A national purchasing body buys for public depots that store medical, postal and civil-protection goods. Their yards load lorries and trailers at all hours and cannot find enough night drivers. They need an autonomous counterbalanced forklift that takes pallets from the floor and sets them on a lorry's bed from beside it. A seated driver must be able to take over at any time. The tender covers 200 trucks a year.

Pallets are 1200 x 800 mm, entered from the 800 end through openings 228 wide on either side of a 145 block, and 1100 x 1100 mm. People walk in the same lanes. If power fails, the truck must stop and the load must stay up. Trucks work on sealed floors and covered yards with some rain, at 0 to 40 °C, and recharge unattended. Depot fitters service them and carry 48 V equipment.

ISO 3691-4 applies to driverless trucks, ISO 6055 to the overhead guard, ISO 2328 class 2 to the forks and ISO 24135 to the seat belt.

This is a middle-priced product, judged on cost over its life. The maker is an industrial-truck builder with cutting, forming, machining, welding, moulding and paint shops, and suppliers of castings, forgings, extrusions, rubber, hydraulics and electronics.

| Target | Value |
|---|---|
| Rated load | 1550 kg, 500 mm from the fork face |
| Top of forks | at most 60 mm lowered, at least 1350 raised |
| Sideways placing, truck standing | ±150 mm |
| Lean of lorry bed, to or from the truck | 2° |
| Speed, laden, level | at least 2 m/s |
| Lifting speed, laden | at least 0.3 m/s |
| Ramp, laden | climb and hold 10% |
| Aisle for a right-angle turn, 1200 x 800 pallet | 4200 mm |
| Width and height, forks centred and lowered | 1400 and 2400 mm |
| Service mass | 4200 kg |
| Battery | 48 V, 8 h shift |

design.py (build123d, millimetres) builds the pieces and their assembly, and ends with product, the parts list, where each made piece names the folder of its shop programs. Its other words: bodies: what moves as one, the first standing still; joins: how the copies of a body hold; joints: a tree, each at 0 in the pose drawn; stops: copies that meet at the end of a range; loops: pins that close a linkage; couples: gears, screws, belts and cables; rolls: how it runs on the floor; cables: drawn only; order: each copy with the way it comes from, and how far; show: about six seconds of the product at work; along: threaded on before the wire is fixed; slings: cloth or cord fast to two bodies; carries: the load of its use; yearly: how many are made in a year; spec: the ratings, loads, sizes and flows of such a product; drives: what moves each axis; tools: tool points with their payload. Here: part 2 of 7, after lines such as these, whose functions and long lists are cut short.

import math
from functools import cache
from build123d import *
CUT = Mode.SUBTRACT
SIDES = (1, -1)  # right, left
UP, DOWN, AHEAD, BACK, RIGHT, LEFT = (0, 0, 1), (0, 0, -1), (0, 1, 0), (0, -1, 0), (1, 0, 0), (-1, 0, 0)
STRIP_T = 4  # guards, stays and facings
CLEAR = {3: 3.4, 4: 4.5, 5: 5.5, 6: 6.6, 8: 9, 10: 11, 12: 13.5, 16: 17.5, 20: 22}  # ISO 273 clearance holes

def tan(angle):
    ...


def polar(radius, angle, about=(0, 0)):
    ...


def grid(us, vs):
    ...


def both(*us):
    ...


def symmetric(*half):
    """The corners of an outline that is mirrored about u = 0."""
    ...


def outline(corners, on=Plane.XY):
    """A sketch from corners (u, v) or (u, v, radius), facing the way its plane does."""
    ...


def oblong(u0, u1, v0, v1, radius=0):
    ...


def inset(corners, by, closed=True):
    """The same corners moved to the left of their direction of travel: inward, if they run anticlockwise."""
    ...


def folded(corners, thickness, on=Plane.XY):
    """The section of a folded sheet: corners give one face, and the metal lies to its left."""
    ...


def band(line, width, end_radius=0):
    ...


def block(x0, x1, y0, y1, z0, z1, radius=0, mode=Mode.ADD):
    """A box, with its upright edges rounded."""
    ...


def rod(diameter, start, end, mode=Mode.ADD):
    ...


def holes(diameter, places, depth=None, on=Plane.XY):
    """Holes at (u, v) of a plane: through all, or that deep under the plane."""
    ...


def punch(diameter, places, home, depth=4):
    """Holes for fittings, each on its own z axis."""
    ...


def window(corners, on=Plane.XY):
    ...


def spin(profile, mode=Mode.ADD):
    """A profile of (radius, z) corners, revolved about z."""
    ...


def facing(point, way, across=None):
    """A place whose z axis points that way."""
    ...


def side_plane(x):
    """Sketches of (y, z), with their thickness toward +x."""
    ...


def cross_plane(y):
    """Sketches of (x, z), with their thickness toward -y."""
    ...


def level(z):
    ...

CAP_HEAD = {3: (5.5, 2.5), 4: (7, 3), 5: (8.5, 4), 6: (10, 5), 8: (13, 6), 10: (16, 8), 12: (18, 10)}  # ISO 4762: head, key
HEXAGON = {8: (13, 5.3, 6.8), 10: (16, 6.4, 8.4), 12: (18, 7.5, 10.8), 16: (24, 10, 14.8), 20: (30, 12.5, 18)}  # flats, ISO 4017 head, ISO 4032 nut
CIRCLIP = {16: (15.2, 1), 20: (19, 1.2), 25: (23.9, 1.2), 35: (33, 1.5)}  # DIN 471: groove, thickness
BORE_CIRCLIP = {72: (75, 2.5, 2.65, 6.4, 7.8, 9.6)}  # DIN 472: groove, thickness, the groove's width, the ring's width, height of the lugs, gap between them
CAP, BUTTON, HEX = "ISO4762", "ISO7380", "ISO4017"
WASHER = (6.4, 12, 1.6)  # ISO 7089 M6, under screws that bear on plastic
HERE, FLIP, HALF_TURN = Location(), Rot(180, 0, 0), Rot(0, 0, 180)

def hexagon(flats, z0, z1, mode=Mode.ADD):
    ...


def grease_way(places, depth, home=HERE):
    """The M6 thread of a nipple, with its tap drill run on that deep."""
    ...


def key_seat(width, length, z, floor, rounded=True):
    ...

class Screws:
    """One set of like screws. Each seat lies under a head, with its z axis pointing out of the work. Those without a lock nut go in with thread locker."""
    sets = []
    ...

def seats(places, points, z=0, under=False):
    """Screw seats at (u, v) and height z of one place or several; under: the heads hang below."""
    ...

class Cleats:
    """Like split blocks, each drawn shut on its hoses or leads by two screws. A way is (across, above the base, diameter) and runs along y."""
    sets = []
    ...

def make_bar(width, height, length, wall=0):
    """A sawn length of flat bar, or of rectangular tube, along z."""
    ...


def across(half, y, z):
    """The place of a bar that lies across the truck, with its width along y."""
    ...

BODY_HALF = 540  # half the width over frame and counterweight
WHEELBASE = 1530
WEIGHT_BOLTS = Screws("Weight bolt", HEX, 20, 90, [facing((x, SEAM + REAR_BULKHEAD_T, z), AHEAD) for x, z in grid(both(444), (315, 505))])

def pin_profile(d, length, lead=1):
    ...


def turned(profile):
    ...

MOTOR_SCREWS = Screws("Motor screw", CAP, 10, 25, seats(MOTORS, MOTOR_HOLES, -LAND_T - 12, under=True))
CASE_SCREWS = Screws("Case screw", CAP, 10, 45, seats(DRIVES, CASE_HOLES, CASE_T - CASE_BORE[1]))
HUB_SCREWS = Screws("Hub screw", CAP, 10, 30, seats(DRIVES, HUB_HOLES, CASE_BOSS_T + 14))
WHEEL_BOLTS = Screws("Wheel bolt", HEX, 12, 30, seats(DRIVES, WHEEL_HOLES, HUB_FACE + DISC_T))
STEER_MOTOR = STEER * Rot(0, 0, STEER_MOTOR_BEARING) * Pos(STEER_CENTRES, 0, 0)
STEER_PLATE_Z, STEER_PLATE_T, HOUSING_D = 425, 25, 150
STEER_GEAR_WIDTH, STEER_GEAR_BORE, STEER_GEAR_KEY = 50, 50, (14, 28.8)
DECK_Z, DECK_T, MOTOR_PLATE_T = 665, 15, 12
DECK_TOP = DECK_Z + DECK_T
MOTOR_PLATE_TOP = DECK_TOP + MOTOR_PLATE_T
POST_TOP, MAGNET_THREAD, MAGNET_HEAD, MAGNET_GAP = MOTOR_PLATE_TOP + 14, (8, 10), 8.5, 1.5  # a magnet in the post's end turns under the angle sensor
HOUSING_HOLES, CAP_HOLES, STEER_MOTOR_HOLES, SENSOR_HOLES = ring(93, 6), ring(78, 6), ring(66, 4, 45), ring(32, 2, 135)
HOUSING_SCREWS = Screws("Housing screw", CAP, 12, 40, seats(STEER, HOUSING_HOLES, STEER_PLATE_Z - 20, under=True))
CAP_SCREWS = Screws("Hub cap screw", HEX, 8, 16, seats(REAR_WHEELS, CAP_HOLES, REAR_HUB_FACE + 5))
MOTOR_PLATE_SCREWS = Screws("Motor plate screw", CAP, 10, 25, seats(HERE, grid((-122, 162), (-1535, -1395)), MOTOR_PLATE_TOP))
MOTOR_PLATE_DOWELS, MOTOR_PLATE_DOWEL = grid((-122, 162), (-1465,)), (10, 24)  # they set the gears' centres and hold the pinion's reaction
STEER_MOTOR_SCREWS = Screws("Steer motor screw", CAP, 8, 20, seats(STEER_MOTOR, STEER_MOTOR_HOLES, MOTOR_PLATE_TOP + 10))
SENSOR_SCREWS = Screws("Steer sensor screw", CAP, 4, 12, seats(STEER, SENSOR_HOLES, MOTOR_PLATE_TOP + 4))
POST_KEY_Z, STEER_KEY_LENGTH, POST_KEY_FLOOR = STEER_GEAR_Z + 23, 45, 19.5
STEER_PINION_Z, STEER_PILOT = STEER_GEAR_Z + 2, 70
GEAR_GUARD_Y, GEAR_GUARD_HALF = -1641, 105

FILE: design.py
def make_motor_plate():
    with BuildPart() as plate:
        extrude(outline(symmetric((GEAR_GUARD_HALF, GEAR_GUARD_Y, 100), (185, -1626, 20), (185, -1372, 12))), MOTOR_PLATE_T)
        holes(STEER_PILOT, [tuple(STEER_MOTOR.position)[:2]])
        holes(24, [(0, -WHEELBASE)])
        holes(MOTOR_PLATE_DOWEL[0], MOTOR_PLATE_DOWELS)
        MOTOR_PLATE_SCREWS.cleared(Pos(0, 0, DECK_TOP))
        STEER_MOTOR_SCREWS.tapped(Pos(0, 0, DECK_TOP))
        SENSOR_SCREWS.tapped(Pos(0, 0, DECK_TOP))
        BLOWER_SCREWS.tapped(Pos(0, 0, DECK_TOP))
        PRECHARGE_SCREWS.tapped(Pos(0, 0, DECK_TOP))
    return plate.part


def make_gear_guard():  # keeps a hand in the tow pocket from the steering gears
    with BuildPart() as guard:
        extrude(outline(oblong(-GEAR_GUARD_HALF, GEAR_GUARD_HALF, STEER_PLATE_Z + STEER_PLATE_T, DECK_TOP - 2, 3)), STRIP_T)
    return guard.part


def make_steer_motor():
    z, nose = MOTOR_PLATE_TOP, STEER_PINION_Z + STEER_GEAR_WIDTH + 8
    with BuildPart() as motor:
        block(-56, 56, -56, 56, z, z + 10, 9)
        spin([(0, nose), (STEER_PILOT / 2 - 1, nose), (STEER_PILOT / 2 - 0.03, nose + 1), (STEER_PILOT / 2 - 0.03, z), (55, z), (55, z + 80), (50, z + 84), (50, z + 205, 6), (30, z + 205), (30, z + 235, 4), (0, z + 235)])
        spin([(0, nose), (15.05, nose), (15.05, nose + 30), (25, nose + 30), (25, nose + 41), (0, nose + 41)], CUT)
        holes(CLEAR[8], STEER_MOTOR_HOLES)
    return motor.part


def make_steer_motor_shaft():
    low, high = STEER_PINION_Z, STEER_PINION_Z + STEER_GEAR_WIDTH
    with BuildPart() as shaft:
        spin([(0, low - 4), (12.49, low - 4), (12.49, low - 1.3), (11.95, low - 1.3), (11.95, low), (12.49, low), (12.49, high), (15, high), (15, high + 38.2), (24.8, high + 38.2), (24.8, high + 48.8), (0, high + 48.8)])
        key_seat(8, STEER_KEY_LENGTH, (low + high) / 2, 8.5)
    return shaft.part


def make_steer_magnet():
    """Magnetised across its axis, in the head of a screw that goes in with thread locker; straight ahead is taught after fitting."""
    d, length = MAGNET_THREAD
    with BuildPart() as holder:
        spin([(0, -length), (d / 2 - 0.5, -length), (d / 2, 0.5 - length), (d / 2, 0), (0, 0)])
        hexagon(HEXAGON[d][0], 0, MAGNET_HEAD - 2.5)
        rod(10, (0, 0, 0), (0, 0, MAGNET_HEAD))
    return holder.part


def make_steer_sensor():
    with BuildPart() as sensor:
        block(-18, 18, -18, 18, 0, 4)
        rod(76, (0, 0, 0), (0, 0, 4))
        rod(50, (0, 0, 0), (0, 0, 36))
        rod(22, (0, 0, 0), (0, 0, POST_TOP + MAGNET_HEAD + MAGNET_GAP - MOTOR_PLATE_TOP), CUT)
        holes(CLEAR[4], SENSOR_HOLES)
    return sensor.part


# ---------------------------------------------------------------- Mast, tilt and lift
RAIL_DEPTH, RAIL_FLANGE, RAIL_WALL, RAIL_BACK = 120, 60, 18, 330
RAIL_REAR, RAIL_LOW, RAIL_TOP = 60, 100, 2110
RAIL_Y, RAIL_FRONT = RAIL_REAR + RAIL_DEPTH / 2, RAIL_REAR + RAIL_DEPTH
RIB_T, REAR_RIB, FRONT_RIB = 10, 55, 30
MAST_HALF = RAIL_BACK + RIB_T
TILT_FORWARD, TILT_BACK, LIFT, SHIFT = 3, 5, 1500, 200
PIVOT, PIVOT_X = (-10, 160), 200
TILT_FOOT, TILT_EYE = (-405, 520), (150, 690)
LUG_T, LUG_GAP, LUG_R, EYE_W = 20, 32, 38, 30
PIN_D, PIN_HOLE, PIN_HEAD, KEEPER_R = 29.95, 30.1, 5, 25
TILT_X = MAST_HALF + LUG_T + LUG_GAP / 2
TILT_LENGTH = math.dist(TILT_FOOT, TILT_EYE)
TILT_IN, TILT_OUT = (math.dist(TILT_FOOT, tuple(Vector(*PIVOT) + (Vector(*TILT_EYE) - Vector(*PIVOT)).rotate(Axis.Z, a))[:2]) - TILT_LENGTH for a in (TILT_BACK, -TILT_FORWARD))
TILT_WAY = (0, (TILT_EYE[0] - TILT_FOOT[0]) / TILT_LENGTH, (TILT_EYE[1] - TILT_FOOT[1]) / TILT_LENGTH)
TILT_CYLINDERS = [facing((s * TILT_X, *TILT_FOOT), TILT_WAY, (s, 0, 0)) for s in SIDES]
LUG_SPAN = LUG_GAP / 2 + LUG_T
# A pin's z axis points out through its head, and its x axis to the keeper screw.
PINS = [*[facing((s * (PIVOT_X - LUG_SPAN), *PIVOT), (-s, 0, 0), BACK) for s in SIDES],
        *[facing((s * (TILT_X + LUG_SPAN), *TILT_FOOT), (s, 0, 0), BACK) for s in SIDES],
        *[facing((s * (TILT_X + LUG_SPAN), *TILT_EYE), (s, 0, 0), DOWN) for s in SIDES]]
KEEPER_SCREWS = Screws("Keeper screw", CAP, 6, 16, seats(PINS, [(KEEPER_R, 0)], PIN_HEAD))
PIN_NIPPLES = seats(PINS, [(0, 0)], PIN_HEAD)
PIVOT_PIN = [(0, 1 - 2 * LUG_SPAN), (PIN_D / 2 - 1, 1 - 2 * LUG_SPAN), (PIN_D / 2, 3 - 2 * LUG_SPAN), (PIN_D / 2, 0), (32, 0), (32, PIN_HEAD - 1), (31, PIN_HEAD), (0, PIN_HEAD)]
RAM_Y, RAM_D, ROD_D, BARREL_TOP = 100, 75, 50, 1130
SHEAVE_Z, SHEAVE_X, SHEAVE_W, CHAIN_R, CHAIN_D = 1222, 99, 30, 56, 14
CROSSHEAD_D, CROSSHEAD_FLAT, CROSSHEAD_FLAT_HALF = 60, 24, 60
PULLEY_Z, PULLEY_W, HOSE_R, HOSE_D, HOSE_X = 1365, 80, 56, 13, 19
STRAP_T, STRAP_W, STRAP_TOP = 6, 35, 1445
ANCHOR_TIE_Z, TIE_T, MAST_FOOT_T = 730, 20, 25
ANCHOR_TIE_REAR, ANCHOR_WEB_T, ANCHOR_WEB_H = 5, 15, 100
ANCHOR_WEB = across(MAST_HALF, ANCHOR_TIE_REAR + ANCHOR_WEB_T / 2, ANCHOR_TIE_Z - ANCHOR_WEB_H / 2)
CROSSHEAD = facing((0, RAM_Y, SHEAVE_Z), RIGHT, UP)
RAM_BOLT = Screws("Ram bolt", HEX, 12, 45, [facing((0, RAM_Y, RAIL_LOW - MAST_FOOT_T), DOWN)])
CROSSHEAD_BOLT = Screws("Crosshead bolt", HEX, 16, 75, [Pos(0, RAM_Y, SHEAVE_Z + CROSSHEAD_FLAT)])
ROLLER_D, ROLLER_W, ROLLER_X, ROLLER_ZS = RAIL_DEPTH - 2 * RAIL_WALL - 0.4, 40, 269, (150, 540)
LIFT_STOPS = Screws("Lift stop screw", CAP, 12, 16, [facing((s * (RAIL_BACK - RAIL_WALL), RAIL_Y, ROLLER_ZS[1] + LIFT + (ROLLER_D + CAP_HEAD[12][0]) / 2), (-s, 0, 0)) for s in SIDES])
GUSSET_T, MIDDLE_TIE_T, TOP_TIE_WALL = 15, 10, 5
GUSSET = [(-108, 2006, 10), (125, 1886, 20), (192, 1892, 14), (192, 2092, 20), (-108, 2090, 14)]
FLAG_HOLES = (1992, 1982, 1972, 1962)
FLAG_SCREWS = Screws("Limit switch screw", CAP, 5, 12, [facing((MAST_HALF + GUSSET_T + 4, 150, z), RIGHT) for z in FLAG_HOLES[::3]])
BED_SCANNER = facing((-MAST_HALF, RAIL_REAR + REAR_RIB / 2, 862), LEFT, UP)
BED_SCANNER_SCREWS = Screws("Bed scanner screw", CAP, 6, 12, seats(BED_SCANNER, [(118, 0), (-118, 0)], 4))
HEIGHT_ENCODER, PITCH_SENSOR = Pos(-180, 135, RAIL_LOW), Pos(230, 32, ANCHOR_TIE_Z + TIE_T)
HEIGHT_WIRE, HEIGHT_EYE_Z = HEIGHT_ENCODER * Pos(0, 0, 125), 470  # where its wire comes out, and where it is hooked to the carriage
MAST_SENSOR_HOLES = [(-34, 0), (34, 0)]
MAST_SENSOR_SCREWS = Screws("Mast sensor screw", CAP, 5, 12, seats([HEIGHT_ENCODER, PITCH_SENSOR], MAST_SENSOR_HOLES, 4))
SCANNER_ARM_IN, SCANNER_ARM_T, SCANNER_ARM_ZS = 56, 15, (140, 180)  # the front scanner's arms reach from the frame through the mast


RAILS = [Pos(s * RAIL_BACK, RAIL_Y, RAIL_LOW) * Rot(0, 0, s * 90) for s in SIDES]


def make_rail():
    half, inner = RAIL_DEPTH / 2, RAIL_DEPTH / 2 - RAIL_WALL
    with BuildPart() as rail:
        extrude(outline(symmetric((half, 0), (half, RAIL_FLANGE), (inner, RAIL_FLANGE), (inner, RAIL_WALL))), RAIL_TOP - RAIL_LOW)
        LIFT_STOPS.tapped(RAILS[0])
    return rail.part


def make_rear_rib():
    with BuildPart() as rib:
        add(make_bar(RIB_T, REAR_RIB, RAIL_TOP - RAIL_LOW))
        BED_SCANNER_SCREWS.tapped(Pos(RIB_T / 2 - MAST_HALF, RAIL_REAR + REAR_RIB / 2, RAIL_LOW))
    return rib.part


def make_front_rib():
    return make_bar(RIB_T, FRONT_RIB, RAIL_TOP - RAIL_LOW)


def make_mast_foot():
    with BuildPart() as foot:
        extrude(outline(oblong(-MAST_HALF, MAST_HALF, RAIL_REAR - TIE_T, RAIL_FRONT + 8, 6)), MAST_FOOT_T)
        window(symmetric((75, 300), (75, 150, 10)))  # for the front scanner
        holes(CLEAR[12], [(0, RAM_Y)])
        MAST_SENSOR_SCREWS.tapped(Pos(0, 0, RAIL_LOW - MAST_FOOT_T))
    return foot.part


def make_lower_tie():
    with BuildPart() as tie:
        extrude(outline([(-MAST_HALF, RAIL_LOW), (MAST_HALF, RAIL_LOW), (MAST_HALF, 260, 10), (-MAST_HALF, 260, 10)]), TIE_T)
        holes(44, [(0, 150)])
        for s in SIDES:
            window(oblong(s * (SCANNER_ARM_IN - 3), s * (SCANNER_ARM_IN + SCANNER_ARM_T + 3), SCANNER_ARM_ZS[0] - 12, SCANNER_ARM_ZS[1] + 12, 5))
        holes(22, [(95, 200)])  # for the front scanner's cable
        JUNCTION_SCREWS.tapped(cross_plane(RAIL_REAR).location)
    return tie.part


def make_anchor_tie():
    with BuildPart() as tie:
        extrude(outline(symmetric((MAST_HALF, ANCHOR_TIE_REAR), (MAST_HALF, RAIL_REAR), (150, RAIL_REAR), (125, 78, 10), (58, 78, 8), (58, RAM_Y + 47, 45))), TIE_T)
        holes(RAM_D + 1, [(0, RAM_Y)])
        holes(CLEAR[16], [(x, RAM_Y - CHAIN_R) for x in both(SHEAVE_X)])
        holes(20, [(x, RAM_Y - HOSE_R) for x in both(HOSE_X)] + [(x, 38) for x in both(305)])  # hoses and cables
        holes(28, [(-GUIDE_X, RAM_Y - HOSE_R)])
        MAST_SENSOR_SCREWS.tapped(Pos(0, 0, ANCHOR_TIE_Z))
    return tie.part


def make_anchor_web():  # stiffens the anchor tie under the pull of the chains
    with BuildPart() as web:
        add(make_bar(ANCHOR_WEB_T, ANCHOR_WEB_H, 2 * MAST_HALF))
        for cleats in (HOSE_CLEATS, MAST_CLEATS):
            cleats.screws.tapped(ANCHOR_WEB)
    return web.part


def make_middle_tie():
    with BuildPart() as tie:
        half = MAST_HALF + MIDDLE_TIE_T
        extrude(folded([(-half, RAIL_REAR + 50), (-half, -10, 35), (half, -10, 35), (half, RAIL_REAR + 50)], MIDDLE_TIE_T), 75)
    return tie.part


def make_mast_gusset():
    with BuildPart() as gusset:
        extrude(outline(GUSSET), GUSSET_T)
        holes(36, [(49, 2056), (158, 2056)])
        holes(5, grid((FLAG_SCREWS.seats[0].position.Y,), FLAG_HOLES))
    return gusset.part


def make_top_tie():
    return make_bar(60, 80, 2 * MAST_HALF, wall=TOP_TIE_WALL)


def lug(base, eye, keeper, radius=LUG_R, thick=LUG_T, bore=PIN_HOLE):
    """A plate that runs from the two corners of its base round an eye."""
    a, b, centre = Vector(*base[0]), Vector(*base[1]), Vector(*eye)
    touch = [centre + (p - centre).normalized().rotate(Axis.Z, way * math.degrees(math.acos(radius / (p - centre).length))) * radius for p, way in ((a, -1), (b, 1))]
    nose = centre - ((a - centre).normalized() + (b - centre).normalized()).normalized() * radius
    extrude(Face(Wire([Edge.make_line(a, b), Edge.make_line(b, touch[1]), Edge.make_three_point_arc(touch[1], nose, touch[0]), Edge.make_line(touch[0], a)])), thick, UP)
    holes(bore, [eye])
    if keeper is not None:
        holes(6, [polar(KEEPER_R, keeper, eye)])


TILT_SHELF_Z, TILT_SHELF_T = 625, 20


def make_mast_tilt_lug():  # both stand on the shelf, and the inner one is welded all round to the ribs and the pad too
    with BuildPart() as plate:
        lug([(105, TILT_SHELF_Z + TILT_SHELF_T), (195, TILT_SHELF_Z + TILT_SHELF_T)], TILT_EYE, 270)
    return plate.part


def make_tilt_shelf():
    return make_bar(100, TILT_SHELF_T, 2 * LUG_SPAN)


def make_rail_pad():  # fills the gap between the ribs behind the tilt lugs
    return make_bar(RIB_T, RAIL_DEPTH - REAR_RIB - FRONT_RIB, 160)


def make_rail_plate():
    """A mount across the right rail's ribs."""
    with BuildPart() as plate:
        block(96, 166, 785, 860, 0, STRIP_T, 3)
        holes(6.6, [(106, 847), (134, 828)])
    return plate.part


PIVOT_BUSH = (30, 34, 30)


def make_mast_pivot_lug():
    with BuildPart() as plate:
        lug([(RAIL_REAR - TIE_T, 108), (RAIL_REAR - TIE_T, 215)], PIVOT, None, thick=EYE_W, bore=PIVOT_BUSH[1])
    return plate.part


def make_pivot_pin():
    with BuildPart() as pin:
        spin(PIVOT_PIN)
        holes(CLEAR[6], [(KEEPER_R, 0)])
        grease_way([Pos(0, 0, PIN_HEAD)], PIN_HEAD + LUG_SPAN + 4)
        holes(3, [(0, -LUG_SPAN)], on=Plane.XZ)  # leads the grease into the eye
    return pin.part


def cylinder_eye(z, outside, bore, width):
    rod(outside, (-width / 2, 0, z), (width / 2, 0, z))
    rod(bore, (-width, 0, z), (width, 0, z), CUT)


def make_tilt_barrel():
    with BuildPart() as barrel:
        spin([(0, 44), (37.5, 44, 4), (37.5, 330, 4), (17.55, 330), (17.55, 230 + TILT_OUT), (31.5, 230 + TILT_OUT), (31.5, 180 + TILT_IN), (0, 180 + TILT_IN)])
        block(-EYE_W / 2, EYE_W / 2, -24, 24, 0, 46)
        cylinder_eye(0, 58, 30, EYE_W)
        for z in (130, 280):
            rod(24, (-34, 0, z), (-48, 0, z))  # G 3/8 ports
    return barrel.part


def make_tilt_rod():
    with BuildPart() as ram:
        spin([(0, 180), (31.45, 180), (31.45, 230), (17.5, 230), (17.5, TILT_LENGTH - 88), (23, TILT_LENGTH - 88), (23, TILT_LENGTH - 56), (EYE_W / 2 - 1, TILT_LENGTH - 50), (EYE_W / 2 - 1, TILT_LENGTH - 20), (0, TILT_LENGTH - 20)])
        cylinder_eye(TILT_LENGTH, 58, 30, EYE_W)
        for diameter, half in ((22, 20), (15, 28)):  # the eye's clamp and its bolt
            rod(diameter, (-half, 27, TILT_LENGTH - 80), (half, 27, TILT_LENGTH - 80))
    return ram.part


def make_lift_barrel():
    with BuildPart() as barrel:
        spin([(0, RAIL_LOW), (RAM_D / 2, RAIL_LOW), (RAM_D / 2, BARREL_TOP, 3), (ROD_D / 2 + 0.05, BARREL_TOP), (ROD_D / 2 + 0.05, 295 + LIFT / 2), (31.5, 295 + LIFT / 2), (31.5, 240), (0, 240)])
        rod(12, (0, 0, RAIL_LOW), (0, 0, RAIL_LOW + 28), CUT)
        rod(21, (0, -40, 150), (0, -20, 150), CUT)  # G 1/2 port with its hose-burst valve
    return barrel.part


def make_lift_rod():
    top = SHEAVE_Z - CROSSHEAD_FLAT
    with BuildPart() as ram:
        spin([(0, 240), (31.45, 240), (31.45, 295), (ROD_D / 2, 295), (ROD_D / 2, top - 1), (ROD_D / 2 - 1, top), (0, top)])
        rod(16, (0, 0, top - 38), (0, 0, top), CUT)
    return ram.part


def grooved(shaft, z, way=1, clear=0.03):
    """The corners of a DIN 471 groove that begins at z, on a shaft drawn that much under size."""
    groove, thick = CIRCLIP[shaft]
    radius, end = (shaft - clear) / 2, z + way * (thick + 0.1)
    return [(radius, z), (groove / 2, z), (groove / 2, end), (radius, end)]


SHEAVE_BEARING = (35, 72, 27)  # 3207-2RS
SHEAVE_IN = SHEAVE_X - SHEAVE_W / 2
SHEAVE_CLIP, JOURNAL_PLAY, JOURNAL_STEP = SHEAVE_IN + SHEAVE_BEARING[2], 0.02, 22
CROSSHEAD_SHOULDER = SHEAVE_IN - 5  # stands back for a sheave's retaining ring
GUIDE_IN, GUIDE_W, GUIDE_GROOVES = SHEAVE_IN + SHEAVE_W + 5, 28, (7.5, 20.5)
GUIDE_X, GUIDE_CLIP = GUIDE_IN + GUIDE_W / 2 + 0.3, GUIDE_IN + GUIDE_W + 0.6
HALF_CROSSHEAD = [(CROSSHEAD_D / 2, CROSSHEAD_SHOULDER - 1), (CROSSHEAD_D / 2 - 1, CROSSHEAD_SHOULDER), (JOURNAL_STEP, CROSSHEAD_SHOULDER), (JOURNAL_STEP, SHEAVE_IN), (17.5 - JOURNAL_PLAY / 2, SHEAVE_IN),
                  *grooved(35, SHEAVE_CLIP, 1, JOURNAL_PLAY), (17.5 - JOURNAL_PLAY / 2, GUIDE_IN - 1), (16.5, GUIDE_IN)]
PULLEY_STUB = [(9.975, -GUIDE_IN), *grooved(20, -GUIDE_CLIP, -1, 0.05), (9.975, -GUIDE_CLIP - 4), (9, -GUIDE_CLIP - 5), (0, -GUIDE_CLIP - 5)]
CROSSHEAD_SHAFT = [*PULLEY_STUB[::-1], *[(r, -z) for r, z in HALF_CROSSHEAD[::-1]], *HALF_CROSSHEAD, (0, GUIDE_IN)]


def make_crosshead():
    with BuildPart() as shaft:
        spin(CROSSHEAD_SHAFT)
        for side in SIDES:
            window(oblong(side * CROSSHEAD_FLAT, side * 40, -CROSSHEAD_FLAT_HALF, CROSSHEAD_FLAT_HALF), Plane.XZ)
        holes(CLEAR[16], [(0, 0)], on=Plane.YZ)
    return shaft.part


SHEAVE_SEAT = SHEAVE_BEARING[1] / 2 - 0.01  # N7, for an outer ring that turns
SHEAVE_TREAD, SHEAVE_FLANGE = CHAIN_R - CHAIN_D / 2 - 0.5, 4  # leaf chain BL534 is 20.3 wide over its pins
SHEAVE_HUB_R, SHEAVE_HUB = 44, 7.5  # on the inner side; a DIN 472 ring in it holds the bearing against the lip
RING_GROOVE_D, RING_T, RING_GROOVE_W = BORE_CIRCLIP[SHEAVE_BEARING[1]][:3]
SHEAVE_OUTSIDE = [(SHEAVE_HUB_R - 1, -SHEAVE_HUB), (SHEAVE_HUB_R, 1 - SHEAVE_HUB), (SHEAVE_HUB_R, 0), (57, 0), (58, 1), (58, SHEAVE_FLANGE), (SHEAVE_TREAD, SHEAVE_FLANGE),
                  (SHEAVE_TREAD, SHEAVE_W - SHEAVE_FLANGE), (58, SHEAVE_W - SHEAVE_FLANGE), (58, SHEAVE_W - 1), (57, SHEAVE_W)]
SHEAVE_BORE = [(SHEAVE_SEAT + 1, -SHEAVE_HUB), (SHEAVE_SEAT, 1 - SHEAVE_HUB), (SHEAVE_SEAT, SHEAVE_BEARING[2]), (32, SHEAVE_BEARING[2]), (32, SHEAVE_W - 1), (43, SHEAVE_W - 1), (44, SHEAVE_W)]
HOSE_GROOVE, CABLE_GROOVE, HOSE_FLOOR, PULLEY_R, GUIDE_R = 9, 5.5, HOSE_R - HOSE_D / 2 - 0.5, 62, 58
# What runs over the pulleys is pulled taut and clamped at both ends, on the anchor web and on the carriage's tie
WEB_FACE, CARRIAGE_TIE_REAR, CARRIAGE_TIE_T, CARRIAGE_TIE_Z = ANCHOR_TIE_REAR + ANCHOR_WEB_T, 204, 15, 355
FIXED_ENDS = [facing((0, WEB_FACE, 660), AHEAD), facing((0, CARRIAGE_TIE_REAR, CARRIAGE_TIE_Z), BACK)]
HOSE_CLEATS = Cleats("Hose cleat", 35, 40, [(x, RAM_Y - HOSE_R - WEB_FACE, HOSE_D) for x in both(HOSE_X)], FIXED_ENDS, reach=28)
MAST_CLEATS = Cleats("Mast cleat", 35, 40, [(-GUIDE_IN - 0.3 - z, 26, d) for z, d in zip(GUIDE_GROOVES, (10, 6))], FIXED_ENDS)  # the carriage's lead and the pallet camera's
CHAIN_GUARD_Z, CHAIN_GUARD_END, KEEPER_GAP = 1294, SHEAVE_X + 22, 2


def make_chain_sheave():
    with BuildPart() as sheave:
        spin([*SHEAVE_OUTSIDE, *reversed(SHEAVE_BORE)])
        spin(oblong(0, RING_GROOVE_D / 2, -RING_GROOVE_W, 0), CUT)
    return sheave.part


def race_pair(bore, outside, width, inner, ball):
    """Profiles of a sealed bearing's two rings: the inner one carries its balls or rollers as a band of radius ball, behind seals that reach down to inner."""
    low, high = 0.2 * width, 0.8 * width
    return ([(bore / 2, 0), (inner, 0), (inner, low), (ball, low), (ball, high), (inner, high), (inner, width), (bore / 2, width)],
            [(inner + 0.5, 0.5), (ball, 0.5), (ball, 0), (outside / 2, 0, 1.5), (outside / 2, width, 1.5), (ball, width), (ball, width - 0.5), (inner + 0.5, width - 0.5),
             (inner + 0.5, high + 0.05), (ball + 0.04, high + 0.05), (ball + 0.04, low - 0.05), (inner + 0.5, low - 0.05)])


SHEAVE_RINGS = race_pair(*SHEAVE_BEARING, 23.5, 30.5)


def make_sheave_inner():
    return turned(SHEAVE_RINGS[0])


def make_sheave_outer():
    return turned(SHEAVE_RINGS[1])


def pulley_blank(radius, width):
    return [(11.1, 0), (radius - 1, 0), (radius, 1), (radius, width - 1), (radius - 1, width), (11.1, width), (10.1, width - 1), (10.1, 1)]


def hose_groove(z, radius=HOSE_GROOVE):
    spin([(HOSE_FLOOR, z - radius, radius), (70, z - radius), (70, z + radius), (HOSE_FLOOR, z + radius, radius)], CUT)


def make_hose_pulley():
    with BuildPart() as pulley:
        spin(pulley_blank(PULLEY_R, PULLEY_W))
        for z in both(HOSE_X):
            hose_groove(PULLEY_W / 2 + z)
    return pulley.part


def make_cable_pulley():
    with BuildPart() as pulley:
        spin(pulley_blank(GUIDE_R + 1, GUIDE_W))
        for z in GUIDE_GROOVES:
            hose_groove(z, CABLE_GROOVE)
    return pulley.part


STRAP_OUT = PULLEY_W / 2 + 1 + STRAP_T
PULLEY_PIN = [(0, -STRAP_OUT - 4), (9, -STRAP_OUT - 4), (10.02, -STRAP_OUT - 3), *grooved(20, -STRAP_OUT - 0.1, -1, -0.04)[::-1], (10.02, STRAP_OUT), (14, STRAP_OUT), (14, STRAP_OUT + 7), (13, STRAP_OUT + 8), (0, STRAP_OUT + 8)]
STRAP_PATH = symmetric((STRAP_OUT - STRAP_T / 2, SHEAVE_Z + CROSSHEAD_FLAT), (STRAP_OUT - STRAP_T / 2, STRAP_TOP - STRAP_T / 2, 13))


def make_pulley_strap():
    with BuildPart() as strap:
        extrude(folded(inset(STRAP_PATH, -STRAP_T / 2, closed=False), STRAP_T), STRAP_W / 2, both=True)
        holes(20, [(PULLEY_Z, 0)], on=Plane.YZ)
    return strap.part


def make_pulley_pin():
    return turned(PULLEY_PIN)


def make_chain_guard():
    with BuildPart() as guard:
        extrude(outline([(STRAP_OUT, -STRAP_W / 2), (CHAIN_GUARD_END, -STRAP_W / 2, 6), (CHAIN_GUARD_END, STRAP_W / 2, 6), (STRAP_OUT, STRAP_W / 2)]), STRIP_T)
    return guard.part


def make_cable_keeper():  # on the left chain guard's end, too close to the cable pulley for a lead to leave its groove
    return make_bar(STRAP_W, 15, GUIDE_W + 2)


def make_chain_anchor():
    """M16 anchor bolt for a leaf chain; z = 0 is the top of the plate that it passes."""
    with BuildPart() as anchor:
        rod(16, (0, 0, -50), (0, 0, 30))
        block(-12, 12, -11, 11, 30, 62, 3)
    return anchor.part


def make_bed_scanner():
    with BuildPart() as box:
        block(-128, 128, -26, 26, 0, 4, 4)
        block(-105, 105, -55, 85, 4, 100, 5)
        back = Plane((0, -55, 0), x_dir=RIGHT, z_dir=BACK)
        holes(32, [(-60, 50)], 3, back)  # the recess of its socket
        holes(6, [(-88, 66), (84, 18)], 1.5, back)
        rod(20, (-60, -52, 50), (-60, -65, 50))
        holes(9, grid(both(90), (-42, 72)), 2, level(100))  # the screws of its lid
        BED_SCANNER_SCREWS.cleared(BED_SCANNER)
    return box.part


def make_scanner_shield():
    """Hangs ahead of the bed scanner, from the left rail."""
    with BuildPart() as shield:
        extrude(folded([(-MAST_HALF, RAIL_FRONT - FRONT_RIB), (-MAST_HALF, 196, 8), (-468, 196)], STRIP_T, level(480)), 560)
        window([(-300, 400), (-300, 990), (-422, 990, 10), (-422, 400)], Plane.XZ)
        window(oblong(-453, -437, 520, 690, 8), Plane.XZ)
    return shield.part


def make_height_encoder():
    outlet = HEIGHT_WIRE.position.Z - RAIL_LOW
    with BuildPart() as encoder:
        block(-41, 41, -10, 10, 0, 4, 3)
        extrude(outline(oblong(-42, 42, 0, outlet - 20, 12), Plane.YZ), 26, both=True)  # drum
        rod(14, (0, 0, outlet - 20), (0, 0, outlet))
        holes(CLEAR[5], MAST_SENSOR_HOLES)
    return encoder.part


def make_limit_switch():
    x = MAST_HALF + GUSSET_T
    with BuildPart() as switch:
        block(x, x + 4, 138, 162, 1950, 2000)
        block(x, x + 4, 160, 226, 1955, 1980)
        block(x - 6, x + 14, 220, 252, 1951, 1984, 3)
        FLAG_SCREWS.cleared()
    return switch.part


# ---------------------------------------------------------------- Carriage, side shifter and forks
CARRIAGE_PLATE_IN, CARRIAGE_PLATE_T, DOUBLER_T = 240, 25, 50
CARRIAGE_HALF, CARRIAGE_BACK, CARRIAGE_FACE = 410, 300, 330
CARRIAGE_UPPER, CARRIAGE_LOWER = (380, 500), (150, 250)
BAR_BACK, BAR_FACE, BAR_LOW, BAR_TOP, BAR_HALF = 345, 380, 86, 493, 460  # ISO 2328 class 2A: 407 over the bars, 76 above the fork's underside
LIP_T, LIP_H = 16, 13  # ISO 2328 class 2
UPPER_BAR_H, LOWER_BAR_H = 120, 140
FORK_LENGTH, FORK_W, FORK_T, FORK_LOW, FORK_TOP = 1070, 100, 40, 10, 530
FORK_X, FORK_NEAREST, FORK_WIDEST, NOTCH_PITCH = 215, 125, 410, 45
FORK_PLAY, HOOK_W, HOOK_DEPTH = 0.4, 80, 35
FORK_BACK, FORK_GAP = BAR_FACE + FORK_PLAY, HOOK_W + 8
NOTCHES, NOTCH_W, NOTCH_DEPTH = both(*range(FORK_NEAREST, FORK_WIDEST - 20, NOTCH_PITCH), FORK_WIDEST), 12, 10
LOCK_PIN_Y = BAR_FACE - 10
POST_W, POST_DEPTH, POST_Z, POST_LENGTH = 45, 60, 305, 430
SHIFTER_HALF = BAR_HALF + POST_W
HANGER_SIZE, HANGER_WALL, PAD_WALL = 60, 10, 4.8
HANGER_TOP = CARRIAGE_UPPER[1] + 5 + HANGER_WALL
PAD_X, PAD_LENGTH, PAD_PITCH = 180, 240, 160
PAD_SLOT = (10, 8.4)  # an upper pad is pressed on one dowel; the other stands in this slot, so that any pad fits and can grow with warmth
SHIFT_Y, SHIFT_Z, SHIFT_FOOT, SHIFT_CLOSED = 318, 315, -385, 575
SHIFT_EYE, SHIFT_EYE_W, SHIFT_PORTS, SHIFT_PORT_RISE = SHIFT_FOOT + SHIFT_CLOSED + SHIFT, 25, (46, 474), 43
SHIFT_CYLINDER = facing((SHIFT_FOOT, SHIFT_Y, SHIFT_Z), RIGHT)
SHIFT_LUG_W, SHIFT_LUG_T, SHIFT_PIN_D, SHIFT_SPACER = 50, 35, 25, (25.5, 36, 5)
SHIFT_BORE, SHIFT_ROD_D, SHIFT_BARREL_D, SHIFT_EYE_D = 45, 25, 53, 48
SHIFT_GRIP = SHIFT_LUG_T + SHIFT_Y - CARRIAGE_BACK  # from a pin's head to the middle of its eye
SHIFT_PINS = [facing((SHIFT_FOOT, SHIFT_Y - SHIFT_GRIP, SHIFT_Z), BACK), facing((SHIFT_EYE, SHIFT_Y + SHIFT_GRIP, SHIFT_Z), AHEAD)]
SHIFT_CLIP = -SHIFT_GRIP - SHIFT_EYE_W / 2 - 0.5

SHIFT_HOOK_X, SHIFT_HOOK_W, SHIFT_HOOK_BACK, SHIFT_HOOK_LOW, HOOK_CLEARANCE = 135, 70, 280, 105, 1
HOOK_BORE = (20, 13)  # counterbores, so that the heads pass the front scanner: diameter, depth
HOOK_SCREWS = Screws("Hook screw", CAP, 12, 70, [facing((s * SHIFT_HOOK_X + dx, SHIFT_HOOK_BACK + HOOK_BORE[1], 127), BACK) for s in SIDES for dx in both(18)])
LOWER_PAD_T, LOWER_PAD_W, LOWER_PAD_Z, PAD_BORE = 14.6, 60, 190, (13, 5)  # counterbore: diameter, floor
PAD_SCREWS = Screws("Pad screw", CAP, 6, 20, [facing((s * PAD_X + dx, CARRIAGE_FACE + PAD_BORE[1] + WASHER[2], LOWER_PAD_Z), AHEAD) for s in SIDES for dx in both(PAD_PITCH / 2)])
PAD_DOWELS = [(s * PAD_X + dx, (CARRIAGE_BACK + CARRIAGE_FACE) / 2) for s in SIDES for dx in both(PAD_PITCH / 2)]
PAD_NIPPLES = [*[Pos(x, 312, HANGER_TOP) for x in both(PAD_X)], *[facing((x, CARRIAGE_BACK, LOWER_PAD_Z), BACK) for x in both(PAD_X)]]  # one for each pad
BACKREST_TOP, BACKREST_T, BACKREST_DEPTH, BACKREST_R, BACKREST_RAIL_Z, BACKREST_PITCH = 1052, 10, 45, 105, 607, 148
BACKREST_FRONT = BAR_FACE + FORK_T
BACKREST_SCREWS = Screws("Backrest screw", CAP, 10, 30, [facing((s * (SHIFTER_HALF + BACKREST_T), 390, POST_Z + dz), (s, 0, 0)) for s in SIDES for dz in both(85, 125)])
STOP_SCREWS = Screws("Fork stop screw", CAP, 10, 16, [Pos(x, BAR_BACK + 9.5, BAR_TOP - LIP_H) for x in both(FORK_NEAREST - HOOK_W / 2 - 8)])
PALLET_CAMERA = facing((0, CARRIAGE_BACK, 415), BACK)
ENCODER_BRACKET_X, ENCODER_BRACKET_T, WIRE_EYE_X = 140, 8, -160  # the shift encoder's wire runs over the hanger to an eye on it
SHIFT_ENCODER = facing((ENCODER_BRACKET_X, 282, 572), LEFT, UP)
SHIFT_WIRE = SHIFT_ENCODER * Pos(-20, 18, 55)
HEIGHT_EYE, HEIGHT_EYE_LENGTH = facing((*tuple(HEIGHT_WIRE.position)[:2], HEIGHT_EYE_Z), RIGHT), 80
WIRE_EYE, WIRE_EYE_LENGTH = facing((WIRE_EYE_X, *tuple(SHIFT_WIRE.position)[1:]), UP, AHEAD), 45
CHAIN_LINK, ENERGY_Y, ENERGY_ZS = 12, 329, (HANGER_TOP + 6, HANGER_TOP + 84)  # the energy chain to the shifter: its height, and where its two runs lie
CARRIAGE_SCREWS = Screws("Carriage sensor screw", CAP, 5, 12, [*seats(PALLET_CAMERA, [(-70, 0), (70, 0)], 4), *seats(SHIFT_ENCODER, [(-36, -12), (36, -12)], 4)])
SHELF_TOP, SHELF_T, SHELF_REAR = CARRIAGE_LOWER[1], 25, 158  # the chains' anchors stand on a shelf between both plates and the lower bar
CARRIAGE_TIE = across(CARRIAGE_PLATE_IN, CARRIAGE_TIE_REAR + CARRIAGE_TIE_T / 2, CARRIAGE_TIE_Z)
ROLLERS = [facing((s * ROLLER_X, RAIL_Y, z), (s, 0, 0)) for s in SIDES for z in ROLLER_ZS]
STUB_BACK, STUB_D = CARRIAGE_PLATE_IN + CARRIAGE_PLATE_T - ROLLER_X, 45
ROLLER_RINGS = race_pair(0, ROLLER_D, ROLLER_W, 27, 31)
# A pad in the end of each stub takes the side thrust on the rail's web. Its screw sets it to the mast as welded, from 3 in to 4 out, and takes up wear; a nut locks it
THRUST_D, THRUST_T, THRUST_PLAY, THRUST_SET_IN, THRUST_SCREW = 40, 16, 0.2, 3, (16, 75)
THRUST_BACK = RAIL_BACK - RAIL_WALL - ROLLER_X - THRUST_PLAY - THRUST_T
SHIFT_PIN = [(0, SHIFT_CLIP - 4), (11.5, SHIFT_CLIP - 4), (12.45, SHIFT_CLIP - 3), *grooved(SHIFT_PIN_D, SHIFT_CLIP, -1, 0.1)[::-1], (12.45, -SHIFT_LUG_T), (12.53, 1 - SHIFT_LUG_T), (12.53, 0), (17, 0), (17, 3), (16, 4), (0, 4)]
CARRIAGE_SEAM, CARRIAGE_RELIEF = (178, 448), 14  # plates, doublers and the cylinder's lug meet the bars between these heights, and stand back for the cylinder
CARRIAGE_EDGE = [(CARRIAGE_BACK, CARRIAGE_SEAM[0]), (CARRIAGE_BACK, CARRIAGE_LOWER[1]), (CARRIAGE_BACK - CARRIAGE_RELIEF, CARRIAGE_LOWER[1] + CARRIAGE_RELIEF),
                 (CARRIAGE_BACK - CARRIAGE_RELIEF, CARRIAGE_UPPER[0] - CARRIAGE_RELIEF), (CARRIAGE_BACK, CARRIAGE_UPPER[0]), (CARRIAGE_BACK, CARRIAGE_SEAM[1])]


def make_carriage_plate():
    with BuildPart() as plate:
        back, (low, high) = CARRIAGE_BACK, CARRIAGE_SEAM
        extrude(outline([(76, 108, 35), (190, 108, 20), (back - 30, low, 10), *CARRIAGE_EDGE, (back - 22, high, 5), (back - 22, 505, 20), (170, 582, 30), (76, 582, 35)]), CARRIAGE_PLATE_T)
        holes(STUB_D, [(RAIL_Y, z) for z in ROLLER_ZS])
        holes(6, [(HEIGHT_EYE.position.Y, HEIGHT_EYE_Z)])
    return plate.part


def make_carriage_doubler():  # welded all round on a plate's outside and to both bars, ahead of the rail
    rear, (low, high) = RAIL_FRONT + 18, CARRIAGE_SEAM
    with BuildPart() as plate:
        extrude(outline([(rear, low, 30), *CARRIAGE_EDGE, (rear, high, 30)]), DOUBLER_T)
    return plate.part


def make_carriage_tie():  # holds the plates apart, and carries the cleats of the hoses and leads
    with BuildPart() as tie:
        add(make_bar(CARRIAGE_TIE_T, 50, 2 * CARRIAGE_PLATE_IN))
        for cleats in (HOSE_CLEATS, MAST_CLEATS):
            cleats.screws.tapped(CARRIAGE_TIE)
    return tie.part


def make_roller_stub():
    """The weld-on stub of an adjustable combined roller, with its inner race and the pocket of its thrust pad."""
    with BuildPart() as stub:
        seat, back = STUB_D / 2 - 0.1, STUB_BACK - CARRIAGE_PLATE_T
        spin([(0, back), (seat - 2, back), (seat, back + 2), (seat, STUB_BACK), (30, STUB_BACK), (30, -1), (27, -1), *ROLLER_RINGS[0][2:]])
        rod(THRUST_D + 0.1, (0, 0, THRUST_BACK - THRUST_SET_IN), (0, 0, ROLLER_W), CUT)
        holes(THRUST_SCREW[0], [(0, 0)])
    return stub.part


def make_thrust_pad():
    face = THRUST_BACK + THRUST_T
    return turned([(0, THRUST_BACK), (THRUST_D / 2, THRUST_BACK), (THRUST_D / 2, face - 1), (THRUST_D / 2 - 2, face), (0, face)])


def make_thrust_screw():
    d, length = THRUST_SCREW
    with BuildPart() as screw:
        spin([(r, THRUST_BACK - z) for r, z in pin_profile(d, length)])
        hexagon(d / 2, THRUST_BACK - length, THRUST_BACK - length + 8, CUT)
    return screw.part


def make_roller_outer():
    return turned(ROLLER_RINGS[1])


def make_carriage_upper_bar():
    with BuildPart() as bar:
        block(-CARRIAGE_HALF, CARRIAGE_HALF, CARRIAGE_BACK, CARRIAGE_FACE, *CARRIAGE_UPPER)
        holes(8, PAD_DOWELS, 12, level(CARRIAGE_UPPER[1]))
        CARRIAGE_SCREWS.tapped()
        JUNCTION_SCREWS.tapped()
    return bar.part


def make_carriage_lower_bar():
    with BuildPart() as bar:
        block(-CARRIAGE_HALF, CARRIAGE_HALF, CARRIAGE_BACK, CARRIAGE_FACE, *CARRIAGE_LOWER)
        PAD_SCREWS.tapped()
        grease_way(PAD_NIPPLES[2:], CARRIAGE_FACE - CARRIAGE_BACK)
    return bar.part


def make_cylinder_lug():
    with BuildPart() as bar:
        block(SHIFT_FOOT - SHIFT_LUG_W / 2, SHIFT_FOOT + SHIFT_LUG_W / 2, CARRIAGE_BACK - SHIFT_LUG_T, CARRIAGE_BACK, *CARRIAGE_SEAM)
        holes(SHIFT_PIN_D, [(SHIFT_FOOT, SHIFT_Z)], on=Plane.XZ)
    return bar.part


def make_anchor_shelf():  # its ears pass the lift cylinder and the height encoder's wire
    anchor = RAM_Y + CHAIN_R
    with BuildPart() as shelf:
        ear = [(SHEAVE_X + 55, SHELF_REAR, 20), (SHEAVE_X + 28, anchor - 34, 12), (SHEAVE_X - 28, anchor - 34, 12), (SHEAVE_X - 42, SHELF_REAR, 15)]
        extrude(outline(symmetric((CARRIAGE_PLATE_IN, CARRIAGE_BACK), (CARRIAGE_PLATE_IN, SHELF_REAR), *ear)), SHELF_T)
        holes(CLEAR[16], [(x, anchor) for x in both(SHEAVE_X)])
    return shelf.part


def make_eye_bolt(length):
    """DIN 444 LB M6, with its eye on the origin."""
    with BuildPart() as bolt:
        rod(6, (0, 0, -length), (0, 0, 0))
        rod(14, (0, -3.5, 0), (0, 3.5, 0))
        holes(6, [(0, 0)], on=Plane.XZ)
    return bolt.part


ENCODER_BRACKET = side_plane(ENCODER_BRACKET_X).location


def make_encoder_bracket():  # reaches round the hanger, and holds the fixed end of the energy chain too
    with BuildPart() as bracket:
        extrude(outline([(CARRIAGE_BACK, 390), (CARRIAGE_BACK, 440), (278, 440, 5), (278, 528, 5), (308, 528, 5), (308, 560, 5), (342, 560, 5), (342, 618, 10), (250, 618, 10), (250, 410, 20)]), ENCODER_BRACKET_T)
        holes(CHAIN_LINK + 1, [(ENERGY_Y, ENERGY_ZS[1])])
        CARRIAGE_SCREWS.tapped(ENCODER_BRACKET)
    return bracket.part


UPPER_PAD = symmetric((15, 0), (15, -35), (15 + PAD_WALL, -35), (15 + PAD_WALL, PAD_WALL))


def make_upper_pad():
    with BuildPart() as pad:
        extrude(outline(UPPER_PAD), PAD_LENGTH / 2, both=True)
        holes(7.9, [(0, PAD_PITCH / 2)], on=Plane.XZ)
        with BuildSketch(Plane.XZ):
            with Locations((0, -PAD_PITCH / 2)):
                SlotOverall(*PAD_SLOT, rotation=90)
        extrude(amount=-PAD_WALL, mode=CUT)
    return pad.part


def make_lower_pad():
    with BuildPart() as pad:
        block(-PAD_LENGTH / 2, PAD_LENGTH / 2, -LOWER_PAD_W / 2, LOWER_PAD_W / 2, 0, LOWER_PAD_T)
        holes(CLEAR[6], [(x, 0) for x in (0, *both(PAD_PITCH / 2))])  # the grease comes through the middle one
        holes(PAD_BORE[0], [(x, 0) for x in both(PAD_PITCH / 2)], LOWER_PAD_T - PAD_BORE[1], level(LOWER_PAD_T))
    return pad.part


HANGER = across(SHIFTER_HALF, BAR_BACK - HANGER_SIZE / 2, HANGER_TOP) * HALF_TURN


def make_hanger():
    half, inner = HANGER_SIZE / 2, HANGER_SIZE / 2 - HANGER_WALL
    with BuildPart() as hanger:
        extrude(outline(symmetric((half, 0), (half, HANGER_SIZE), (inner, HANGER_SIZE), (inner, HANGER_WALL))), 2 * SHIFTER_HALF)
        punch(6, [*PAD_NIPPLES[:2], Pos(WIRE_EYE_X, WIRE_EYE.position.Y, HANGER_TOP)], HANGER, HANGER_WALL)
    return hanger.part


def make_upper_fork_bar():
    with BuildPart() as bar:
        block(-BAR_HALF, BAR_HALF, BAR_BACK, BAR_FACE, BAR_TOP - UPPER_BAR_H, BAR_TOP)
        window(oblong(BAR_BACK, BAR_FACE - LIP_T, BAR_TOP - LIP_H, BAR_TOP), Plane.YZ)
        for x in NOTCHES:
            window(oblong(x - NOTCH_W / 2, x + NOTCH_W / 2, BAR_TOP - NOTCH_DEPTH, BAR_TOP), Plane.XZ)
        STOP_SCREWS.tapped()
    return bar.part


def make_lower_fork_bar():
    with BuildPart() as bar:
        block(-BAR_HALF, BAR_HALF, BAR_BACK, BAR_FACE, BAR_LOW, BAR_LOW + LOWER_BAR_H)
        window(oblong(BAR_BACK, BAR_FACE - LIP_T, BAR_LOW, BAR_LOW + LIP_H), Plane.YZ)
        window(oblong(-FORK_GAP / 2, FORK_GAP / 2, BAR_LOW, BAR_LOW + 2 * LIP_H), Plane.XZ)  # the forks are hung on here
        HOOK_SCREWS.tapped()
    return bar.part


SHIFT_POSTS = [facing((s * (BAR_HALF + POST_W / 2), BAR_BACK + POST_DEPTH / 2, POST_Z - s * POST_LENGTH / 2), (0, 0, s), (s, 0, 0)) for s in SIDES]


def make_shift_post():
    with BuildPart() as post:
        add(make_bar(POST_W, POST_DEPTH, POST_LENGTH))
        BACKREST_SCREWS.tapped(SHIFT_POSTS[0])
    return post.part


def make_shift_lug():
    face = SHIFT_Y + SHIFT_GRIP
    with BuildPart() as bar:
        block(SHIFT_EYE - SHIFT_LUG_W / 2, SHIFT_EYE + SHIFT_LUG_W / 2, face - SHIFT_LUG_T, face, BAR_LOW + LOWER_BAR_H, BAR_TOP - UPPER_BAR_H)
        holes(SHIFT_PIN_D, [(SHIFT_EYE, SHIFT_Z)], on=Plane.XZ)
    return bar.part


def make_shift_hook():
    under = CARRIAGE_LOWER[0] - HOOK_CLEARANCE
    with BuildPart() as hook:
        claw = [(SHIFT_HOOK_BACK, SHIFT_HOOK_LOW), (BAR_BACK, SHIFT_HOOK_LOW), (BAR_BACK, under), (CARRIAGE_BACK - HOOK_CLEARANCE, under), (CARRIAGE_BACK - HOOK_CLEARANCE, under + 16), (SHIFT_HOOK_BACK, under + 16)]
        extrude(outline(claw, Plane.YZ), SHIFT_HOOK_W / 2, both=True)
        HOOK_SCREWS.cleared(Pos(SHIFT_HOOK_X, 0, 0))
        holes(HOOK_BORE[0], [(s.position.X - SHIFT_HOOK_X, s.position.Z) for s in HOOK_SCREWS.seats[:2]], HOOK_BORE[1], cross_plane(SHIFT_HOOK_BACK))
    return hook.part


def make_shift_pin():
    return turned(SHIFT_PIN)


def make_shift_barrel():
    outside, bore, gland = SHIFT_BARREL_D / 2, SHIFT_BORE / 2, SHIFT_ROD_D / 2 + 0.05
    with BuildPart() as barrel:
        spin([(0, 27), (outside, 27, 2), (outside, SHIFT_CLOSED - 36, 2), (gland, SHIFT_CLOSED - 36), (gland, 74 + 2 * SHIFT), (bore, 74 + 2 * SHIFT), (bore, 42), (0, 42)])
        block(-SHIFT_EYE_W / 2, SHIFT_EYE_W / 2, -19, 19, 0, 29)
        cylinder_eye(0, SHIFT_EYE_D, SHIFT_PIN_D + 0.1, SHIFT_EYE_W)
        for z in SHIFT_PORTS:
            rod(21, (0, bore + 1.5, z), (0, SHIFT_PORT_RISE + 9, z))  # G 1/4 ports with swivel elbows
    return barrel.part


def make_shift_rod():
    length, piston, radius = SHIFT_EYE - SHIFT_FOOT, SHIFT_BORE / 2 - 0.05, SHIFT_ROD_D / 2
    with BuildPart() as ram:
        spin([(0, 42 + SHIFT), (piston, 42 + SHIFT), (piston, 74 + SHIFT), (radius, 74 + SHIFT), (radius, length - 29), (radius - 1, length - 27), (radius - 1, length - 14), (0, length - 14)])
        cylinder_eye(length, SHIFT_EYE_D, SHIFT_PIN_D + 0.1, SHIFT_EYE_W)
    return ram.part


BACKREST_PATH = [(SHIFTER_HALF + BACKREST_T / 2, 155), (SHIFTER_HALF + BACKREST_T / 2, BACKREST_TOP - BACKREST_T / 2, BACKREST_R)]
BACKREST_PATH = symmetric(*BACKREST_PATH)
BACKREST = cross_plane(BACKREST_FRONT - BACKREST_DEPTH / 2).location


def make_backrest_bow():
    with BuildPart() as bow:
        extrude(folded(inset(BACKREST_PATH, -BACKREST_T / 2, closed=False), BACKREST_T), BACKREST_DEPTH / 2, both=True)
        BACKREST_SCREWS.cleared(BACKREST)
    return bow.part


def make_backrest_rail():
    return make_bar(BACKREST_DEPTH, 16, 2 * SHIFTER_HALF)


def make_backrest_bar():
    return make_bar(8, 35, BACKREST_TOP - BACKREST_T - BACKREST_RAIL_Z - 16)


def make_backrest_stay():
    return make_bar(POST_W, 8, BACKREST_RAIL_Z - POST_Z - POST_LENGTH / 2 - 2)


FORK_TIP_T, FORK_TAPER, FORK_GROOVE, TIP_POCKET = 14, 520, (6, 7), (66, 48, 11)  # groove: width, depth; pocket: width, length, depth
FORKS = [Pos(s * FORK_X, FORK_BACK, FORK_LOW) for s in SIDES]  # a fork's origin is under its heel
FORK_END = FORK_T + FORK_LENGTH
FORK_UNDERSIDE = [(0, FORK_TOP - FORK_LOW), (0, 0, 55), (FORK_END - FORK_TAPER, 0), (FORK_END, FORK_T - FORK_TIP_T)]
TIP_SENSOR = Pos(0, FORK_END, FORK_T - FORK_TIP_T) * Rot(math.degrees(math.atan((FORK_T - FORK_TIP_T) / FORK_TAPER)) + 180, 0, 0) * Pos(0, 90, -TIP_POCKET[2])
TIP_SCREWS = Screws("Tip sensor screw", CAP, 4, 10, seats([fork * TIP_SENSOR for fork in FORKS], [(-24, 0), (24, 0)], 4))
TIP_LEAD = TIP_SENSOR * Pos(0, 15, 4)  # where the lead crosses from the groove to the sensor
FORK_NEUTRAL = [(FORK_T / 2, FORK_TOP - FORK_LOW), (FORK_T / 2, FORK_T / 2, 38), (FORK_END - FORK_TAPER, FORK_T / 2), tuple((TIP_LEAD * Pos(0, -4, 0)).position)[1:]]


def make_fork():
    """As sold for driverless trucks: a groove on the neutral line of each flank for the lead, and a pocket that keeps the sensor inside the blade."""
    half, (width, length, depth) = FORK_W / 2, TIP_POCKET
    with BuildPart() as fork:
        extrude(outline([*FORK_UNDERSIDE, (FORK_END, FORK_T), (FORK_T, FORK_T, 22), (FORK_T, FORK_TOP - FORK_LOW)], Plane.YZ), half, both=True)
        for side in SIDES:
            window([(side * 60, FORK_END - 95), (side * 60, FORK_END + 10), (0, FORK_END + 10), (0, FORK_END + 0.5), (side * 32, FORK_END + 0.5, 25)])
            extrude(outline(band(FORK_NEUTRAL, FORK_GROOVE[0]), side_plane(side * half)), FORK_GROOVE[1], both=True, mode=CUT)
        extrude(outline(oblong(-half, half, -3, 16), Plane(TIP_LEAD)), 2.5, both=True, mode=CUT)
        for corners in (oblong(-width / 2, width / 2, -length / 2, length / 2, 6), oblong(-6, 6, -100, 0)):  # the pocket, and the beam's way to the tip
            extrude(outline(corners, Plane(TIP_SENSOR)), depth + 1, mode=CUT)
        TIP_SCREWS.tapped(FORKS[0])
    return fork.part


HOOK_CLAW = HOOK_DEPTH - LIP_T - 2 * FORK_PLAY
UPPER_HOOK_Z, LOWER_HOOK_Z = BAR_TOP + 0.2 - FORK_LOW, BAR_LOW - 1.5 - FORK_LOW


def fork_hook(height, claw):
    """Its seat on the lip is z = 0, and its face on the fork y = 0."""
    extrude(outline([(0, 0), (0, height), (-HOOK_DEPTH, height), (-HOOK_DEPTH, -claw), (HOOK_CLAW - HOOK_DEPTH, -claw), (HOOK_CLAW - HOOK_DEPTH, 0)], Plane.YZ), HOOK_W / 2, both=True)


UPPER_HOOK_H, LOWER_HOOK_H, CLAW_H = 33, 18, 12


def make_upper_hook():
    with BuildPart() as hook:
        fork_hook(UPPER_HOOK_H, CLAW_H)
        holes(10.2, [(0, LOCK_PIN_Y - FORK_BACK)])
    return hook.part


def make_lower_hook():
    with BuildPart() as hook:
        fork_hook(LOWER_HOOK_H, CLAW_H)
    return hook.part


LOCK_PIN = [(0, -UPPER_HOOK_H - 9), (4, -UPPER_HOOK_H - 9), (5, -UPPER_HOOK_H - 8), (5, 0), (8.5, 0), (9, 0.5), (9, 23), (8, 24), (0, 24)]


def make_lock_pin():
    return turned(LOCK_PIN)


def make_tip_sensor():
    with BuildPart() as sensor:
        block(-31, 31, -8, 8, 0, 4, 3)
        block(-16, 16, -22, 22, 0, TIP_POCKET[2] - 1, 3)
        holes(CLEAR[4], [(-24, 0), (24, 0)])
    return sensor.part


def make_pallet_camera():
    with BuildPart() as camera:
        block(-78, 78, -14, 14, 0, 4, 4)
        block(-58, 58, -78, 22, 0, 40, 6)
        for x in (-35, 0, 35):
            rod(20, (x, -58, 0), (x, -58, -4))
        holes(CLEAR[5], [(-70, 0), (70, 0)])
    return camera.part


def make_shift_encoder():
    outlet = (SHIFT_ENCODER.inverse() * SHIFT_WIRE).position
    with BuildPart() as encoder:
        block(-43, 43, -24, 0, 0, 4, 4)
        block(-29, 29, -30, 24, 0, 45, 8)
        rod(10, outlet - Vector(0, 0, 12), outlet)
        CARRIAGE_SCREWS.cleared(SHIFT_ENCODER)
    return encoder.part


# ---------------------------------------------------------------- Frame: MIG-welded plate
SIDE_T, SIDE_KNEE, SIDE_FOOT, SIDE_SLOPE = 8, 172, (505, 126), 0.228
SIDE_IN = BODY_HALF - SIDE_T
BELLY_Z, BELLY_T, BELLY_HALF = 125, 40, 490
BELLY_TOP = BELLY_Z + BELLY_T
BULKHEAD_T, FRONT_BULKHEAD_T, FRONT_BULKHEAD, MID_BULKHEAD = 15, 25, -660, -465  # their front faces
STEP_Z, STEP_T, FLOOR_Z, FLOOR_T, FLOOR_HALF = 462, 4, 630, 4, 455
HOOD_HALF, HOOD_Z, HOOD_T = 477, 945, 4
FENDER_R, FENDER_T, FENDER_OUT, FENDER_TOP, FENDER_NOSE = 290, 8, 610, 516, 114
FENDER = [(FENDER_NOSE, FENDER_TOP), (-FENDER_R * tan(46), FENDER_TOP, FENDER_R), (-288.4, 176, 12), (-350, 121)]
WHEEL_HOUSE = [*FENDER[:2], FENDER[2][:2], (FENDER[2][0], 100), (FENDER_NOSE, 100)]
